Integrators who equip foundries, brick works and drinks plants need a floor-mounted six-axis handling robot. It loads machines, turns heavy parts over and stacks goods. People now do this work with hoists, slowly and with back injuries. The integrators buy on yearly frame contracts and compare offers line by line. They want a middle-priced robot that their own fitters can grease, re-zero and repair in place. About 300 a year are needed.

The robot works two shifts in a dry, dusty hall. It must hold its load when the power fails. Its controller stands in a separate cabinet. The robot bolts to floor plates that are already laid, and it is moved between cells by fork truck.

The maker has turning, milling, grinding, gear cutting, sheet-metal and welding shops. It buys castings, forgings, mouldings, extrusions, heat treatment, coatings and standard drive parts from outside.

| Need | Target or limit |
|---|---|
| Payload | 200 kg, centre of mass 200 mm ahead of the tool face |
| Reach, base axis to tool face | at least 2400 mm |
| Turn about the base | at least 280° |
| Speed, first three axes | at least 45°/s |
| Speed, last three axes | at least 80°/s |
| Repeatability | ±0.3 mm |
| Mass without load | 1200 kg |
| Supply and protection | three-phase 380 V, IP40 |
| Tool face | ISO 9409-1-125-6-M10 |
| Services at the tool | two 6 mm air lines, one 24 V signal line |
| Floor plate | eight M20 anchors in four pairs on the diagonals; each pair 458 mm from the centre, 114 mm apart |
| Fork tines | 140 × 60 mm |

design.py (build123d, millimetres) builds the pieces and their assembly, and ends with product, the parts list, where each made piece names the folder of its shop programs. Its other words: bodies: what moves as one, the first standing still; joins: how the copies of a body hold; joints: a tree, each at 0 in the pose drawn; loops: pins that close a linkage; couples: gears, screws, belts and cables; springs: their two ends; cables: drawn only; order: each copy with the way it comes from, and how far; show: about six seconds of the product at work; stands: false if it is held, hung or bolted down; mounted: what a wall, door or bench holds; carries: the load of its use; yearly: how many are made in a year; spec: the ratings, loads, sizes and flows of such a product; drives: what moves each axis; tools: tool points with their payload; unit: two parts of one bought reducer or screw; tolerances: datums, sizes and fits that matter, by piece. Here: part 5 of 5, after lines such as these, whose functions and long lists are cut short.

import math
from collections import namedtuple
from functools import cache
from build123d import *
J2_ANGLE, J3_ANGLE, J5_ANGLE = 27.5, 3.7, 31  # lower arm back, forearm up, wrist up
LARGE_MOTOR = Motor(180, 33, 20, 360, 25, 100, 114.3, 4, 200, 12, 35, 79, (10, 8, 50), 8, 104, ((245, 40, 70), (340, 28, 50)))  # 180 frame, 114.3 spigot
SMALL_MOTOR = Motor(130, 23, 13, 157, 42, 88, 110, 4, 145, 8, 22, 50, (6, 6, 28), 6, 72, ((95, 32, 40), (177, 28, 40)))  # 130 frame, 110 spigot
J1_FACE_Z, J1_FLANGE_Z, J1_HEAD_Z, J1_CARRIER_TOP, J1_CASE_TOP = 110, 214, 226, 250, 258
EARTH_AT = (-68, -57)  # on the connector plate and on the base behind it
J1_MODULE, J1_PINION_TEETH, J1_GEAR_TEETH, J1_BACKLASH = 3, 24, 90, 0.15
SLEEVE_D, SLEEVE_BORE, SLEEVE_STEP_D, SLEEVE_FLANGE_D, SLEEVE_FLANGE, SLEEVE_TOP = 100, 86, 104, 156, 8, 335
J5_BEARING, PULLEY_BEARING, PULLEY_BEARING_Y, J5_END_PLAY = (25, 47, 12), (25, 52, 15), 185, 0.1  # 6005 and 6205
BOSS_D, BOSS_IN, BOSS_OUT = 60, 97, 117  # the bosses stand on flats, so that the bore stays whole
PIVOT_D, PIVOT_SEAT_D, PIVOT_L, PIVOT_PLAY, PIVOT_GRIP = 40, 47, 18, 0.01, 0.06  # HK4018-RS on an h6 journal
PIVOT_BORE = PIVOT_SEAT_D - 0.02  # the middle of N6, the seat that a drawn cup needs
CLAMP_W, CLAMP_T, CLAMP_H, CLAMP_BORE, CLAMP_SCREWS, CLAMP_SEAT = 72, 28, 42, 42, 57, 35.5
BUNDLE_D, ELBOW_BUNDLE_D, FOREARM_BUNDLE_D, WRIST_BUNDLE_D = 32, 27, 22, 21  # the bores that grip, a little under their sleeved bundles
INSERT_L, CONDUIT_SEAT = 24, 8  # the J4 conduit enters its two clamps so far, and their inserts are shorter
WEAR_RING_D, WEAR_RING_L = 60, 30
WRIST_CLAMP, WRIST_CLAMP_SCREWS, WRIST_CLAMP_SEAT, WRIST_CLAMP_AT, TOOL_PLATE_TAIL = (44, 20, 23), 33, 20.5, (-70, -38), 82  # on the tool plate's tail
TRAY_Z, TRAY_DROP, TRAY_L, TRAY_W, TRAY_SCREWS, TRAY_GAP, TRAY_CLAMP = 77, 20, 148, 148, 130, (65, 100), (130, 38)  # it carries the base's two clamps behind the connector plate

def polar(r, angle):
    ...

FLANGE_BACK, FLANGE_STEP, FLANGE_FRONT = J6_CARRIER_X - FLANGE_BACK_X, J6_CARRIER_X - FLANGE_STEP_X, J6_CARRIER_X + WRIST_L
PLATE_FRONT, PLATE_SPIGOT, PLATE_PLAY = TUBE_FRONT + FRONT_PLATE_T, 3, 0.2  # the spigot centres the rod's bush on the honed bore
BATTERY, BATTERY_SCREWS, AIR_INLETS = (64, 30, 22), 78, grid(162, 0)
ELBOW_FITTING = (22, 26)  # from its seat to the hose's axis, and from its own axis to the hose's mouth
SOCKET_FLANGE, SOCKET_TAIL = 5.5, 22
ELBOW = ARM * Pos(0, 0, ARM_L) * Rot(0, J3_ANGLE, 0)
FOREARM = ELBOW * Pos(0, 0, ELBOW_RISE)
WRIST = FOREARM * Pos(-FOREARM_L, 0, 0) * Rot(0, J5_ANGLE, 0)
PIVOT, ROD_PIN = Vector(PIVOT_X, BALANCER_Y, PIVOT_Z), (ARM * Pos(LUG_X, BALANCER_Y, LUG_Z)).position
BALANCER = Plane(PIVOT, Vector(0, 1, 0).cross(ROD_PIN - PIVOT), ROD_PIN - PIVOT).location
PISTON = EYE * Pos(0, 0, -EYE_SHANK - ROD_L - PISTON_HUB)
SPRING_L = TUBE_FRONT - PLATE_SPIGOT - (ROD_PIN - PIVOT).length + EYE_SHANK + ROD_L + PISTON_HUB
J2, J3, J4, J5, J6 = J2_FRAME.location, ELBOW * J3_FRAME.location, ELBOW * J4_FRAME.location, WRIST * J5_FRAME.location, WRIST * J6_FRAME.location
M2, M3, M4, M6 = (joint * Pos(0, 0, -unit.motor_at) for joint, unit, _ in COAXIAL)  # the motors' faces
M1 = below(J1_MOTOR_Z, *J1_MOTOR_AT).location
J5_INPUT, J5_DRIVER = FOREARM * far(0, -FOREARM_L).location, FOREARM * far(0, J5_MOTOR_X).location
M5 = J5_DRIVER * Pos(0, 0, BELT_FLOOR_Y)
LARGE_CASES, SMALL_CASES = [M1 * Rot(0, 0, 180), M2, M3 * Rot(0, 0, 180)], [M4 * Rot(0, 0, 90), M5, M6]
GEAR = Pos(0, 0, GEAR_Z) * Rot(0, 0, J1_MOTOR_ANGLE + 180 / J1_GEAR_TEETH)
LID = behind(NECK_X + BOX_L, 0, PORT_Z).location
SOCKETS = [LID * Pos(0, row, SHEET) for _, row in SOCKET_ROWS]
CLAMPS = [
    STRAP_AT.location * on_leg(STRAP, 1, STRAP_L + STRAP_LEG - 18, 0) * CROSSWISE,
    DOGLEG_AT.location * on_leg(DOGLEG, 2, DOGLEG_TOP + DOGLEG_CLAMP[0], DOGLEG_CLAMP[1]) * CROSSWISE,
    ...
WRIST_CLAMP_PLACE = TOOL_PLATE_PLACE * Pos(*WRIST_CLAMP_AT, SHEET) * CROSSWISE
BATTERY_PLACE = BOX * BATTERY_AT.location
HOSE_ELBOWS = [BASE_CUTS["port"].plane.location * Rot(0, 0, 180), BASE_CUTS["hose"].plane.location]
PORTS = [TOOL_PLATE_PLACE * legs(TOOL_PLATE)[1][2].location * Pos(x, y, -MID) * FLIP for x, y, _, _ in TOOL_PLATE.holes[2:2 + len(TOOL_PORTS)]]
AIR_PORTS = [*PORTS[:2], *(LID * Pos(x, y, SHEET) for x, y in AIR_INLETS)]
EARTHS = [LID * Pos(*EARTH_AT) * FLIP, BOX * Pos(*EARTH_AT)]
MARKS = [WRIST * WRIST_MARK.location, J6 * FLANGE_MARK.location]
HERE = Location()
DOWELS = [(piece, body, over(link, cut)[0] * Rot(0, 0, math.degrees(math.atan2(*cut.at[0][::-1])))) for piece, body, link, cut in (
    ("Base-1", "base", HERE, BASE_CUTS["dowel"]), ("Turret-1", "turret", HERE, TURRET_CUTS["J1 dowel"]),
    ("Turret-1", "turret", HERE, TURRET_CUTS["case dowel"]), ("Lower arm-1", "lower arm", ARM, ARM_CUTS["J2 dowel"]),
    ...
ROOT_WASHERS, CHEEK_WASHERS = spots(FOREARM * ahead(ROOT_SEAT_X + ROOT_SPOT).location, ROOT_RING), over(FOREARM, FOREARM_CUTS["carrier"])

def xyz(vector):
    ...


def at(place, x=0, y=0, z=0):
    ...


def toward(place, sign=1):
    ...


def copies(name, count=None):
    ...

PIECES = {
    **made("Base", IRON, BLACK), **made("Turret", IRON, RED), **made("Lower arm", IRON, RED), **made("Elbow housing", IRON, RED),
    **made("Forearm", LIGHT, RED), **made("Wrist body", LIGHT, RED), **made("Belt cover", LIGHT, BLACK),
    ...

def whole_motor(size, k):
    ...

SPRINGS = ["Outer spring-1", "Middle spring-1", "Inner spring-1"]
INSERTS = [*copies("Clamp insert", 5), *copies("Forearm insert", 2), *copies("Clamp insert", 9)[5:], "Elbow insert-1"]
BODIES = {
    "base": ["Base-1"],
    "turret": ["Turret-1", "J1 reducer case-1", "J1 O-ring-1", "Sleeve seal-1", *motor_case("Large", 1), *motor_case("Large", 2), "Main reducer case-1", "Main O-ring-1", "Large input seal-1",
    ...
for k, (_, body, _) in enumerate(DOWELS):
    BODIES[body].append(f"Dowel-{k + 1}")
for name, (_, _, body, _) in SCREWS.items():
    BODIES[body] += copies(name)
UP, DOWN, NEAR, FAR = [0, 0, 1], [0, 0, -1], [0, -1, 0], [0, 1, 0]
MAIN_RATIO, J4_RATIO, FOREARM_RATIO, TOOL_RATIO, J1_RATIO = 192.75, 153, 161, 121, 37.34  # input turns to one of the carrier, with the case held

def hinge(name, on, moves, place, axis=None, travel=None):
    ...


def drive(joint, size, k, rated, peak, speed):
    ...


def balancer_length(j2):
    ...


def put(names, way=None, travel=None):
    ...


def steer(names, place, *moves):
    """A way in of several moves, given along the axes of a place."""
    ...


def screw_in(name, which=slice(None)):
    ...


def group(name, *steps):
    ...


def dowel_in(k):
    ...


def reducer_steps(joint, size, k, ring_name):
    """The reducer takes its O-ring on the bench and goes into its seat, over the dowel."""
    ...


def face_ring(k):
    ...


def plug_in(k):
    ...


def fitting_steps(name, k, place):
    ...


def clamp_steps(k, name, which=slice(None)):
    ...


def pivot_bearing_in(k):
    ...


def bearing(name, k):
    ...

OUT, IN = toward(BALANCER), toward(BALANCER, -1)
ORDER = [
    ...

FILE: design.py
    group("forearm", put("Forearm-1"), dowel_in(10), put("Port O-ring-2", NEAR, 60), plug_in(11),
          group("wrist", put("Wrist body-1"), put("Seal holder-1", toward(J6), 100), *reducer_steps("J6", "J6", 1, "J6 O-ring-1"),
                put("Small input seal-2", toward(M6, -1), 80), steer(whole_motor("Small", 3), M6, (0, 0, -51), (15, 0, 0), (0, 0, -220)), screw_in("J6 motor screw") | {"travel": 260}, screw_in("J6 gear screw") | {"travel": 140},
                group("flange", put("Tool flange-1"), face_ring(4), dowel_in(12)), put("@flange", toward(J6), 60), screw_in("Flange screw"),
                *reducer_steps("J5", "Forearm", 1, "Forearm O-ring-1"), plug_in(4), plug_in(5), plug_in(6),
                put("Zero mark-1", toward(MARKS[0]), 20), screw_in("Wrist mark screw"), put("Zero mark-2", toward(MARKS[1]), 20), screw_in("Flange mark screw")),
          put("@wrist", NEAR, 120), put(copies("Cheek washer", len(CHEEK_WASHERS)), FAR, 60), screw_in("J5 carrier screw"),
          group("J5 input", put("J5 cartridge-1"), put("Cartridge O-ring-1", NEAR, 20), put("J5 seal-1", NEAR, 30), put("J5 shaft-1", FAR, 100), put(bearing("J5", 1), NEAR, 60), put(bearing("Pulley", 1), FAR, 55),
                put("J5 key-1", xyz(Plane(J5_INPUT).x_dir), 15), steer("J5 key-2", J5_INPUT, (4, 0, 0), (0, 0, 40)), put("Forearm reducer input gear-1", NEAR, 60), screw_in("J5 gear screw")),
          put("@J5 input", FAR, 140), screw_in("Cartridge screw"), put("Plain pulley-1", FAR, 50), put("Pulley washer-2", FAR, 10), screw_in("Driven pulley screw"),
          put("Motor plate-1", FAR, 70), put(copies("Motor plate washer", 4), FAR, 40), screw_in("Motor plate screw"), put(whole_motor("Small", 2), NEAR, 380), screw_in("J5 motor screw") | {"travel": 340},
          put("Pulley-1", FAR, 50), put("Pulley washer-1", FAR, 10), screw_in("Driving pulley screw"),
          put("Belt-1") | {"in_place": "wound"},  # with the motor slid in, the endless belt is looped round its pulley and slid over the plain one; sliding the motor back tensions it
          put("Belt cover-1", FAR, 50), screw_in("Cover screw")),
    put("@forearm", toward(J4), 100),
    *[steer(names[2 * k:2 * k + 2], J4, (0, 0, out), (*polar(200, 90 * k), 0)) for names, out in ((copies("Root washer", len(ROOT_WASHERS)), 5), (copies("Forearm screw"), 65)) for k in range(4)],
    group("balancer", put("Balancer tube-1"), put("Tube flange-1", OUT, 60), put("Trunnion boss-1", NEAR, 40), put("Trunnion boss-2", FAR, 40), put("Lifting saddle-1", xyz(Plane(BALANCER).x_dir), 40),
          put("End cap-1", IN, 30), pivot_bearing_in(1), pivot_bearing_in(2),
          group("piston rod", put("Pull rod-1"), put("Piston-1", IN, 40), screw_in("Piston screw"), put("Spring guide-1", OUT, 720), screw_in("Spring guide screw"), put("Guide band-1") | {"in_place": "wound"}), put("@piston rod", OUT, 640), *[put(name, OUT, 720) for name in SPRINGS],
          put("Front plate-1", OUT, 200), screw_in("Front plate screw"), group("rod guide", put("Rod guide-1"), put("Guide bush-1", IN, 50)), put("@rod guide", OUT, 200), screw_in("Guide screw"), put("Eye stud-1", OUT, 50),
          group("rod eye", put("Rod eye-1"), pivot_bearing_in(3), pivot_bearing_in(4)), put("@rod eye", OUT, 50)),
    steer("@balancer", BALANCER, (0, 0, -300), (400, 0, 0)),
    put("Trunnion pin-1", NEAR, 90), screw_in("Near trunnion screw"), put("Trunnion pin-2", FAR, 90), screw_in("Far trunnion screw"),
    put("Rod pin-1", NEAR, 160), screw_in("Rod pin screw"), put("Pin circlip-1", FAR, 12), plug_in(12),
    put("Cheek strap-1", NEAR, 60), screw_in("Strap screw"), *clamp_steps(1, "Strap clamp screw"), put("Cheek dogleg-1", NEAR, 40), screw_in("Dogleg screw"), *clamp_steps(2, "Dogleg clamp screw"),
    put([*copies("Arm plate", 2), "Hub stand-1"], NEAR, 60), screw_in("Arm bracket screw"), *[s for k in range(3) for s in clamp_steps(3 + k, "Arm clamp screw", slice(2 * k, 2 * k + 2))],
    put(copies("Clamp flag", 2), NEAR, 30), screw_in("Elbow flag screw"), screw_in("Forearm flag screw"), *clamp_steps(6, "Elbow clamp screw"), *clamp_steps(7, "Forearm clamp screw"),
    *clamp_steps(12, "Back clamp screw"),
    put("Tool plate-1", NEAR, 40), screw_in("Tool plate screw"), *fitting_steps("Air fitting", 1, PORTS[0]), *fitting_steps("Air fitting", 2, PORTS[1]), *fitting_steps("Tool socket", 1, PORTS[2]),
    put("Wrist clamp-1", NEAR, 40), screw_in("Wrist clamp screw"),
    put("Earth terminal-2", toward(LID), 20), screw_in("Earth screw", slice(1, 2)), put("Connector box-1", toward(LID), 40), put("Encoder battery-1", FAR, 20), screw_in("Battery screw"),
    group("connector plate", put("Connector plate-1"), put(["Base socket-1", "Socket lever-1"], toward(LID), 40), put(["Signal socket-1", "Signal socket lever-1"], toward(LID), 40), screw_in("Socket screw"),
          put("Earth terminal-1", toward(LID, -1), 20), screw_in("Earth screw", slice(1)), *fitting_steps("Air fitting", 3, LID), *fitting_steps("Air fitting", 4, LID),
          put("Harness tray-1", toward(LID, -1), 40), screw_in("Tray screw"), *[s for k in range(2) for s in clamp_steps(10 + k, "Base clamp screw", slice(2 * k, 2 * k + 2))]),
    put("@connector plate", toward(LID), TRAY_L + 10), screw_in("Box screw"),
]


# ---------------------------------------------------------------- harness
def via(body, place, point, heading):
    return body, (place * Pos(*point)).position, Plane(place).from_local_coords(Vector(heading).normalized()) - place.position


def through_clamp(body, k, sign=1):
    return [via(body, CLAMPS[k], (0, s * sign * CLAMP_T / 2, CLAMP_H), (0, sign, 0)) for s in (-1, 1)]


def into_plug(body, case, motor, k):
    back, _, length = motor.plugs[k]
    return via(body, case, (motor.side / 2 + length, 0, -back), (-1, 0, 0))


def from_socket(k, x, y):
    return via("base", SOCKETS[k], (x, y, -SOCKET_TAIL), (0, 0, -1))


def cable(d, start, legs, *branch, finish="black rubber"):
    """A cable that keeps its seat (radius, angle) in the bundle along each leg of the trunk, and then branches off."""
    side, points = Vector(0, 1, 0), [start]
    for trunk, seat in legs:
        u, v = polar(*seat)
        for body, point, heading in trunk:
            last = points[-1][2]
            side -= (last + heading) * (side.dot(heading) / (1 + last.dot(heading)))
            points.append((body, point + side * u + heading.cross(side) * v, heading))
    return {"d": d, "finish": finish, "through": [[body, xyz(point), xyz(heading)] for body, point, heading in points + list(branch)]}


def sheath(d, trunk):
    """A sleeve, conduit or wear ring round a leg of the trunk."""
    return {"d": d, "finish": "black plastic", "through": [[body, xyz(point), xyz(heading)] for body, point, heading in trunk]}


def through_j1(k):
    """Two bundles pass J1, each gripped on the tray and on the turret's floor. They lie in a loop in the cellar, which lets the tray draw out, and twist in the sleeve."""
    side, floor = 2 * k - 1, CLAMPS[7 + k]
    rise = side * (BUNDLE_D / 2 + 1)
    loop = [via("base", HERE, (x, side * y, z), (u, side * v, w)) for (x, y, z), (u, v, w) in CELLAR_LOOP]
    return [*through_clamp("base", 9 + k, -1), *loop, via("base", HERE, (0, rise, 135), UP), via("turret", HERE, (0, rise, SLEEVE_TOP - 5), UP),
            via("turret", floor, (0, -85, CLAMP_H + 16), (0, 1, -0.1)), *through_clamp("turret", 7 + k)]


CELLAR_LOOP = [((232, 50, 62), (-1, 0.4, -0.65)), ((150, 135, 30), (-0.75, 0.65, -0.1)), ((45, 148, 26), (-0.8, -0.6, 0)), ((0, 60, 40), (0, -0.85, 0.5))]
TO_TURRET = through_j1(1)
OUTSIDE = [*through_clamp("turret", 0), via("turret", HERE, (200, -426, 388), (-1, 0, 0)), *through_clamp("turret", 1), via("turret", HERE, (-330, -425, 420), (-1, 0, 0.4)),
           *through_clamp("lower arm", 2), *through_clamp("lower arm", 3), *through_clamp("lower arm", 4, -1), via("elbow", ELBOW, (55, -315, 205), (0.6, 0.25, 1))]
TO_ELBOW = through_j1(0) + [via("turret", HERE, (250, -186, 378), (1, -0.4, 0)), via("turret", HERE, (345, -214, 386), (1, -0.2, 0)), via("turret", HERE, (414, -278, 390), (0.1, -1, 0)), *OUTSIDE]
BEHIND_ELBOW = [via("elbow", ELBOW, (120, -200, 295), (0.1, 1, 0)), via("elbow", ELBOW, (112, -40, 256), (-0.1, 1, -0.2)), *through_clamp("elbow", 11)]
TO_FLAG = [via("elbow", ELBOW, (65, -255, 385), (-0.7, 0.3, 0.7)), *through_clamp("elbow", 5)]
# The J4 conduit arches over the forearm's neck: point and heading. A wear ring snaps into its corrugations at each of these but the first, where it wraps on the neck.
J4_ARCH = [((-257, -103, 153), (-0.22, 0.7, 0.7)), ((-402, -10, 240), (-1, 0, 0)), ((-547, -94, 153), (-0.22, -0.7, -0.7))]
OVER_J4 = [via(body, FOREARM, *point) for body, point in zip(("elbow", "forearm", "forearm"), J4_ARCH)]
TO_FOREARM = [*TO_FLAG, *OVER_J4, *through_clamp("forearm", 6)]
WEAR_RINGS = [[(body, point + heading * s * WEAR_RING_L / 2, heading) for s in (-1, 1)] for body, point, heading in OVER_J4[1:]]
OVER_J5 = [via("forearm", FOREARM, (-930, -250, -60), (-1, 0, 0))]
IN_WRIST_CLAMP = [via("wrist", WRIST_CLAMP_PLACE, (0, s * WRIST_CLAMP[1] / 2, WRIST_CLAMP[2]), (0, -1, 0)) for s in (1, -1)]
TO_WRIST = [*TO_FOREARM, *OVER_J5, *IN_WRIST_CLAMP]
CONDUIT_ENDS = [via(body, CLAMPS[k], (0, s * (CLAMP_T / 2 - CONDUIT_SEAT), CLAMP_H), (0, 1, 0)) for body, k, s in (("elbow", 5, 1), ("forearm", 6, -1))]
POWER_D, SMALL_POWER_D, SIGNAL_D, HOSE_D, GREASE_HOSE_D = 16, 10, 6, 6, 10

# Supply, all from the controller's cabinet, through the two sockets in the base. The cabinet has the isolator, the fuses and each motor's overload trip.
#   Power socket, 9 poles of 40 A: 3 x 380 V from the servo drives of J1 to J3, each 19 A rated and 35 A peak, in 4 x 6 mm2.
#   Power socket, 9 of its 20 poles of 16 A: 3 x 380 V from the drives of J4 to J6, each 5 A rated and 13 A peak, in 4 x 1.5 mm2.
#   Power socket, 12 poles of 10 A: 24 V from the six brake outputs, 1.3 A for a large brake and 0.9 A for a small one. Each pair runs in its motor's power cable to the power plug.
#   Power socket, earth: to the plate's screw, on to the base's own screw, and by the fourth core of each power cable to that motor's case and the link that it is bolted to.
#   Signal socket, 30 of its 72 poles: 5 V 0.15 A, RS-485 and screen for each absolute encoder from its drive, in its own cable.
#   Signal socket, 14 poles: the 3.6 V battery on the box's side, bridged to a pair in each encoder's cable, keeps the turn counts.
#   Signal socket, 8 poles: 24 V 2 A and six signals for the tool socket on the wrist.
#   The stop buttons on cabinet and pendant open the drives' contactor and the brake supply, so that all six brakes close.
# Every line is gripped on both sides of each joint that it crosses, so that no plug or fitting is flexed.
CABLES = [
    cable(POWER_D, from_socket(0, 46, 0), [(TO_TURRET, (8, 0))], via("turret", HERE, (-205, 160, 455), UP), via("turret", HERE, (-200, 165, 520), (0.1, 0, 1)), into_plug("turret", LARGE_CASES[0], LARGE_MOTOR, 0)),
    cable(SIGNAL_D, from_socket(1, 24, 6), [(TO_TURRET, (12, 90))], via("turret", HERE, (-195, 135, 440), UP), via("turret", HERE, (-185, 140, 600), UP), into_plug("turret", LARGE_CASES[0], LARGE_MOTOR, 1)),
    cable(POWER_D, from_socket(0, 28, 0), [(TO_TURRET, (8, 180))], via("turret", HERE, (-198, 205, 425), (-0.2, 0.7, 0.7)), via("turret", HERE, (-195, 255, 550), UP), into_plug("turret", LARGE_CASES[1], LARGE_MOTOR, 0)),
    cable(SIGNAL_D, from_socket(1, 24, -6), [(TO_TURRET, (12, 270))], via("turret", HERE, (-215, 225, 410), (-0.2, 0.8, 0.5)), via("turret", HERE, (-225, 325, 555), (0, 0.4, 1)), into_plug("turret", LARGE_CASES[1], LARGE_MOTOR, 1)),
    cable(POWER_D, from_socket(0, 4, 0), [(TO_ELBOW, (8, 0)), (BEHIND_ELBOW, (5, 0))], via("elbow", ELBOW, (20, 235, 200), (-1, 0.45, -0.35)), via("elbow", ELBOW, (-250, 278, 80), (-0.1, 0, -1)), into_plug("elbow", LARGE_CASES[2], LARGE_MOTOR, 0)),
    cable(SIGNAL_D, from_socket(1, 12, 6), [(TO_ELBOW, (12, 64)), (BEHIND_ELBOW, (10, 80))], via("elbow", ELBOW, (10, 290, 180), (-1, 0.7, -0.4)), via("elbow", ELBOW, (-175, 373, 40), DOWN), into_plug("elbow", LARGE_CASES[2], LARGE_MOTOR, 1)),
    cable(SMALL_POWER_D, from_socket(0, -12, 6), [(TO_ELBOW, (5, 201)), (BEHIND_ELBOW, (8, 185))], via("elbow", ELBOW, (85, 185, 330), (-0.2, 0, 1)), via("elbow", ELBOW, (20, 100, 490), (-0.3, -1, 0.3)), into_plug("elbow", SMALL_CASES[0], SMALL_MOTOR, 0)),
    cable(SIGNAL_D, from_socket(1, 12, -6), [(TO_ELBOW, (7, 91)), (BEHIND_ELBOW, (10, 128))], via("elbow", ELBOW, (100, 175, 325), (-0.1, 0, 1)), via("elbow", ELBOW, (75, 80, 465), (-0.1, -1, 0.3)), into_plug("elbow", SMALL_CASES[0], SMALL_MOTOR, 1)),
    cable(SMALL_POWER_D, from_socket(0, -12, -6), [(TO_ELBOW, (11, 265)), (TO_FOREARM, (6, 0))], via("forearm", FOREARM, (-785, -110, 45), FAR), via("forearm", FOREARM, (-750, 35, 12), FAR), into_plug("forearm", SMALL_CASES[1], SMALL_MOTOR, 0)),
    cable(SIGNAL_D, from_socket(1, 0, -6), [(TO_ELBOW, (13, 303)), (TO_FOREARM, (8, 296))], via("forearm", FOREARM, (-762, -115, 32), FAR), into_plug("forearm", SMALL_CASES[1], SMALL_MOTOR, 1)),
    cable(SMALL_POWER_D, from_socket(0, -24, 0), [(TO_ELBOW, (11, 137)), (TO_WRIST, (5.5, 104))], via("wrist", WRIST, (-98, -184, 28), (-0.05, -0.65, -0.75)), via("wrist", WRIST, (-70, -208, -8), (0.9, -0.05, -0.4)),
          via("wrist", WRIST, (-12, -154, -12), (0.2, 0.95, 0.25)), into_plug("wrist", SMALL_CASES[2], SMALL_MOTOR, 0)),
    cable(SIGNAL_D, from_socket(1, -12, -6), [(TO_ELBOW, (13, 100)), (TO_WRIST, (7.5, 169))], via("wrist", WRIST, (-78, -174, 66), (0, -1, 0.2)), via("wrist", WRIST, (-46, -208, 58), (0.9, -0.05, -0.4)),
          via("wrist", WRIST, (35, -145, 15), (0.75, 0.55, -0.35)), into_plug("wrist", SMALL_CASES[2], SMALL_MOTOR, 1)),
    cable(SIGNAL_D, from_socket(1, -24, -6), [(TO_ELBOW, (13, 175)), (TO_WRIST, (2.5, 235))], via("wrist", PORTS[2], (0, 0, -18), UP)),
    *[cable(HOSE_D, via("base", AIR_PORTS[2 + k], (0, 0, -18), DOWN), [(TO_ELBOW, (13, 201 + 27 * k)), (TO_WRIST, (7.5, 217 + 48 * k))], via("wrist", PORTS[k], (0, 0, -18), UP)) for k in range(len(AIR_INLETS))],
    sheath(BUNDLE_D, OUTSIDE), sheath(ELBOW_BUNDLE_D, OUTSIDE[-1:] + BEHIND_ELBOW), sheath(FOREARM_BUNDLE_D, OUTSIDE[-1:] + TO_FLAG),
    sheath(CLAMP_BORE, [CONDUIT_ENDS[0], *OVER_J4, CONDUIT_ENDS[1]]), *[sheath(WEAR_RING_D, ends) for ends in WEAR_RINGS], sheath(WRIST_BUNDLE_D, TO_WRIST[len(TO_FOREARM) - 1:]),
    cable(GREASE_HOSE_D, via("base", HOSE_ELBOWS[0], (ELBOW_FITTING[1], 0, ELBOW_FITTING[0]), (1, 0, 0)), [], via("base", HOSE_ELBOWS[1], (ELBOW_FITTING[1], 0, ELBOW_FITTING[0]), (-1, 0, 0)), finish="black plastic"),
    *[cable(2, via("base", BATTERY_PLACE, (x, 0, 0), DOWN), [], via("base", BATTERY_PLACE, (x, 0, -12), DOWN), via("base", SOCKETS[1], (37, 3 * x, -SOCKET_TAIL), UP), finish=colour) for x, colour in ((-2, "red plastic"), (2, "black plastic"))],
    cable(4, via("base", LID, (EARTH_AT[0], EARTH_AT[1] + 4.5, -3), (0, 0, -1)), [], via("base", LID, (-54, -53, -34), (1, 0.1, -0.6)), via("base", LID, (-38, -33, -44), (0, 1, -0.1)), via("base", LID, (-50, 10, -46), (0, 1, 0)),
          via("base", SOCKETS[0], (-50, -5, -SOCKET_TAIL), UP), finish="green plastic"),
    cable(4, via("base", EARTHS[0], (4.5, 0, 3), (1, 0, 1)), [], via("base", HERE, (425, -5, 41), (-0.1, 1, 0)), via("base", HERE, (405, 15, 41), (-1, 0, 0)), via("base", HERE, (385, -5, 41), (-0.1, -1, 0)),
          via("base", EARTHS[1], (4.5, 0, 3), (-1, 0, -1)), finish="green plastic"),
]

PAYLOAD = 200
J2_RANGE, J3_RANGE, J5_RANGE = (-85, 35), (-80, 105), (-95, 95)
STROKE = [balancer_length(j2) - balancer_length(J2_ANGLE) for j2 in range(J2_RANGE[0], J2_RANGE[1] + 1)]
product = {
    "name": "Six-axis handling robot, 200 kg",
    "yearly": 300,
    "pieces": PIECES,
    "bodies": BODIES,
    "joins": [
        *[[name, "Balancer tube-1", "weld"] for name in ("Tube flange-1", "End cap-1", "Lifting saddle-1", *copies("Trunnion boss", 2))],
        *[[f"Pivot bearing-{k + 1}", name, "press"] for k, name in enumerate([*copies("Trunnion boss", 2), "Rod eye-1", "Rod eye-1"])], ["Guide bush-1", "Rod guide-1", "press"],
        *[[f"Dowel-{k + 1}", piece, "press"] for k, (piece, _, _) in enumerate(DOWELS)],
        ["Floor seal-1", "Base-1", "glue"], *[[name, "Cable sleeve-1", "glue"] for name in copies("Cable guard", 2)], ["Sleeve seal-1", "Turret-1", "press"], ["Large input seal-1", "Turret-1", "press"], ["Large input seal-2", "Elbow housing-1", "press"],
        ["Small input seal-1", "Elbow housing-1", "press"], ["Small input seal-2", "Seal holder-1", "press"], ["Seal holder-1", "Wrist body-1", "glue"], ["J5 seal-1", "J5 cartridge-1", "press"],
        *[[name, f"Conduit clamp-{k + 1}", "press"] for k, name in enumerate(INSERTS)],
        ["Centre gear bearing outer ring-1", "J1 reducer centre pinion-1", "press"], ["Centre gear bearing outer ring-2", "Centre gear-1", "press"],
        *[[f"{name} bearing inner ring-1", "J5 shaft-1", "press"] for name in ("J5", "Pulley")],
    ],
    "joints": [
        hinge("J1", "base", "turret", Pos(0, 0, J1_FLANGE_Z), UP, [-160, 160]),
        hinge("J2", "turret", "lower arm", J2, FAR, [a - J2_ANGLE for a in J2_RANGE]),
        hinge("J3", "lower arm", "elbow", J3, FAR, [a - J3_ANGLE for a in J3_RANGE]),
        hinge("J4", "elbow", "forearm", J4, None, [-180, 180]),
        hinge("J5", "forearm", "wrist", J5, FAR, [a - J5_ANGLE for a in J5_RANGE]),
        hinge("J6", "wrist", "flange", J6, None, [-360, 360]),
        hinge("centre gear", "turret", "centre gear", GEAR), hinge("J1 rotor", "turret", "J1 rotor", M1, UP), hinge("J2 rotor", "turret", "J2 rotor", M2, FAR), hinge("J3 rotor", "elbow", "J3 rotor", M3, FAR),
        hinge("J4 rotor", "elbow", "J4 rotor", M4), hinge("J5 input", "forearm", "J5 input", J5_INPUT * Pos(0, 0, PULLEY_BEARING_Y)), hinge("J5 rotor", "forearm", "J5 rotor", M5), hinge("J6 rotor", "wrist", "J6 rotor", M6),
        hinge("balancer swing", "turret", "balancer", BALANCER, FAR),
        {"name": "balancer stroke", "type": "slide", "on": "balancer", "moves": "rod", "at": at(BALANCER, z=PLATE_FRONT), "axis": OUT, "range": [round(min(STROKE)) - 1, round(max(STROKE)) + 1]},
    ],
    "loops": [{"between": ["rod", "lower arm"], "at": xyz(ROD_PIN), "axis": FAR}],
    "couples": [
        {"follows": "centre gear", "drive": "J1", "ratio": -J1_RATIO, "between": ["J1 reducer centre pinion-1", "J1 reducer carrier-1"], "unit": True},
        {"follows": "J1 rotor", "drive": "centre gear", "ratio": -J1_GEAR_TEETH / J1_PINION_TEETH, "between": ["J1 pinion-1", "Centre gear-1"]},
        {"follows": "J2 rotor", "drive": "J2", "ratio": MAIN_RATIO, "between": ["Main reducer input gear-1", "Main reducer carrier-1"], "unit": True},
        {"follows": "J3 rotor", "drive": "J3", "ratio": -MAIN_RATIO, "between": ["Main reducer input gear-2", "Main reducer carrier-2"], "unit": True},
        {"follows": "J4 rotor", "drive": "J4", "ratio": J4_RATIO, "between": ["J4 reducer input gear-1", "J4 reducer carrier-1"], "unit": True},
        {"follows": "J5 input", "drive": "J5", "ratio": 1 - FOREARM_RATIO, "between": ["Forearm reducer input gear-1", "Forearm reducer case-1"], "unit": True},
        {"follows": "J5 rotor", "drive": "J5 input", "between": ["Pulley-1", "Plain pulley-1"], "belt": "Belt-1"},
        {"follows": "J6 rotor", "drive": "J6", "ratio": TOOL_RATIO, "between": ["J6 reducer input gear-1", "J6 reducer carrier-1"], "unit": True},
    ],
    # Rated: the motor's torque x ratio x 0.8, or the reducer's rating at the joint's speed if that is less. The controller keeps the ranges; buffers back up J1, J2 and J3 both ways.
    # Weight and payload ask up to 8720 N m of J2. The balancer gives up to 4700 N m, and leaves the drive 5250 N m at worst, with the arm 35 degrees forward;
    # 5740 N m with the load's centre 250 off the flange. The motor gives 7400 N m at the joint without a pause, and 6600 N m at full speed.
    "drives": [drive("J1", "Large", 1, 5370, 9800, 63), drive("J2", "Large", 2, 5770, 12250, 52), drive("J3", "Large", 3, 5770, 12250, 52),
               drive("J4", "Small", 1, 1170, 2940, 94), drive("J5", "Small", 2, 1190, 3000, 101), drive("J6", "Small", 3, 925, 2250, 133)],
    "tools": [{"on": "Tool flange-1", "at": at(J6, z=FLANGE_FRONT), "payload_kg": PAYLOAD}],
    "springs": [{"copy": name, "from": ["rod", at(PISTON)], "to": ["balancer", at(PISTON, z=SPRING_L)]} for name in SPRINGS],
    "cables": CABLES,
    "order": ORDER,
    "show": [
        {"move": {"J1": 35, "J2": -65, "J3": -15, "J5": -72}, "seconds": 1.5},
        {"move": {"J2": -40, "J3": -10, "J5": -102, "J6": 90}, "seconds": 0.8},
        {"move": {"J1": -60, "J2": -50, "J3": 25, "J4": -120, "J5": -10, "J6": -120}, "seconds": 1.8},
        {"move": {"J1": 0, "J2": 0, "J3": 0, "J4": 0, "J5": 0, "J6": 0}, "seconds": 1.6},
    ],
    "tolerances": {name: {"features": [{"at": [0, 0, z], "d": PIVOT_BORE, "size": "JS6"}]} for name, z in (("Trunnion boss", BOSS_OUT - PIVOT_L / 2), ("Rod eye", 0))},  # 47 N6
    "stands": False,
    "mounted": ["Base-1"],
    "carries": [{"on": ["Tool flange-1"], "newtons": round(PAYLOAD * 9.81)}],
    "spec": {"grams": 1200000, "volts": 380, "ip": 40, "mates": [["Tool flange-1", "PCD 125"]]},
}
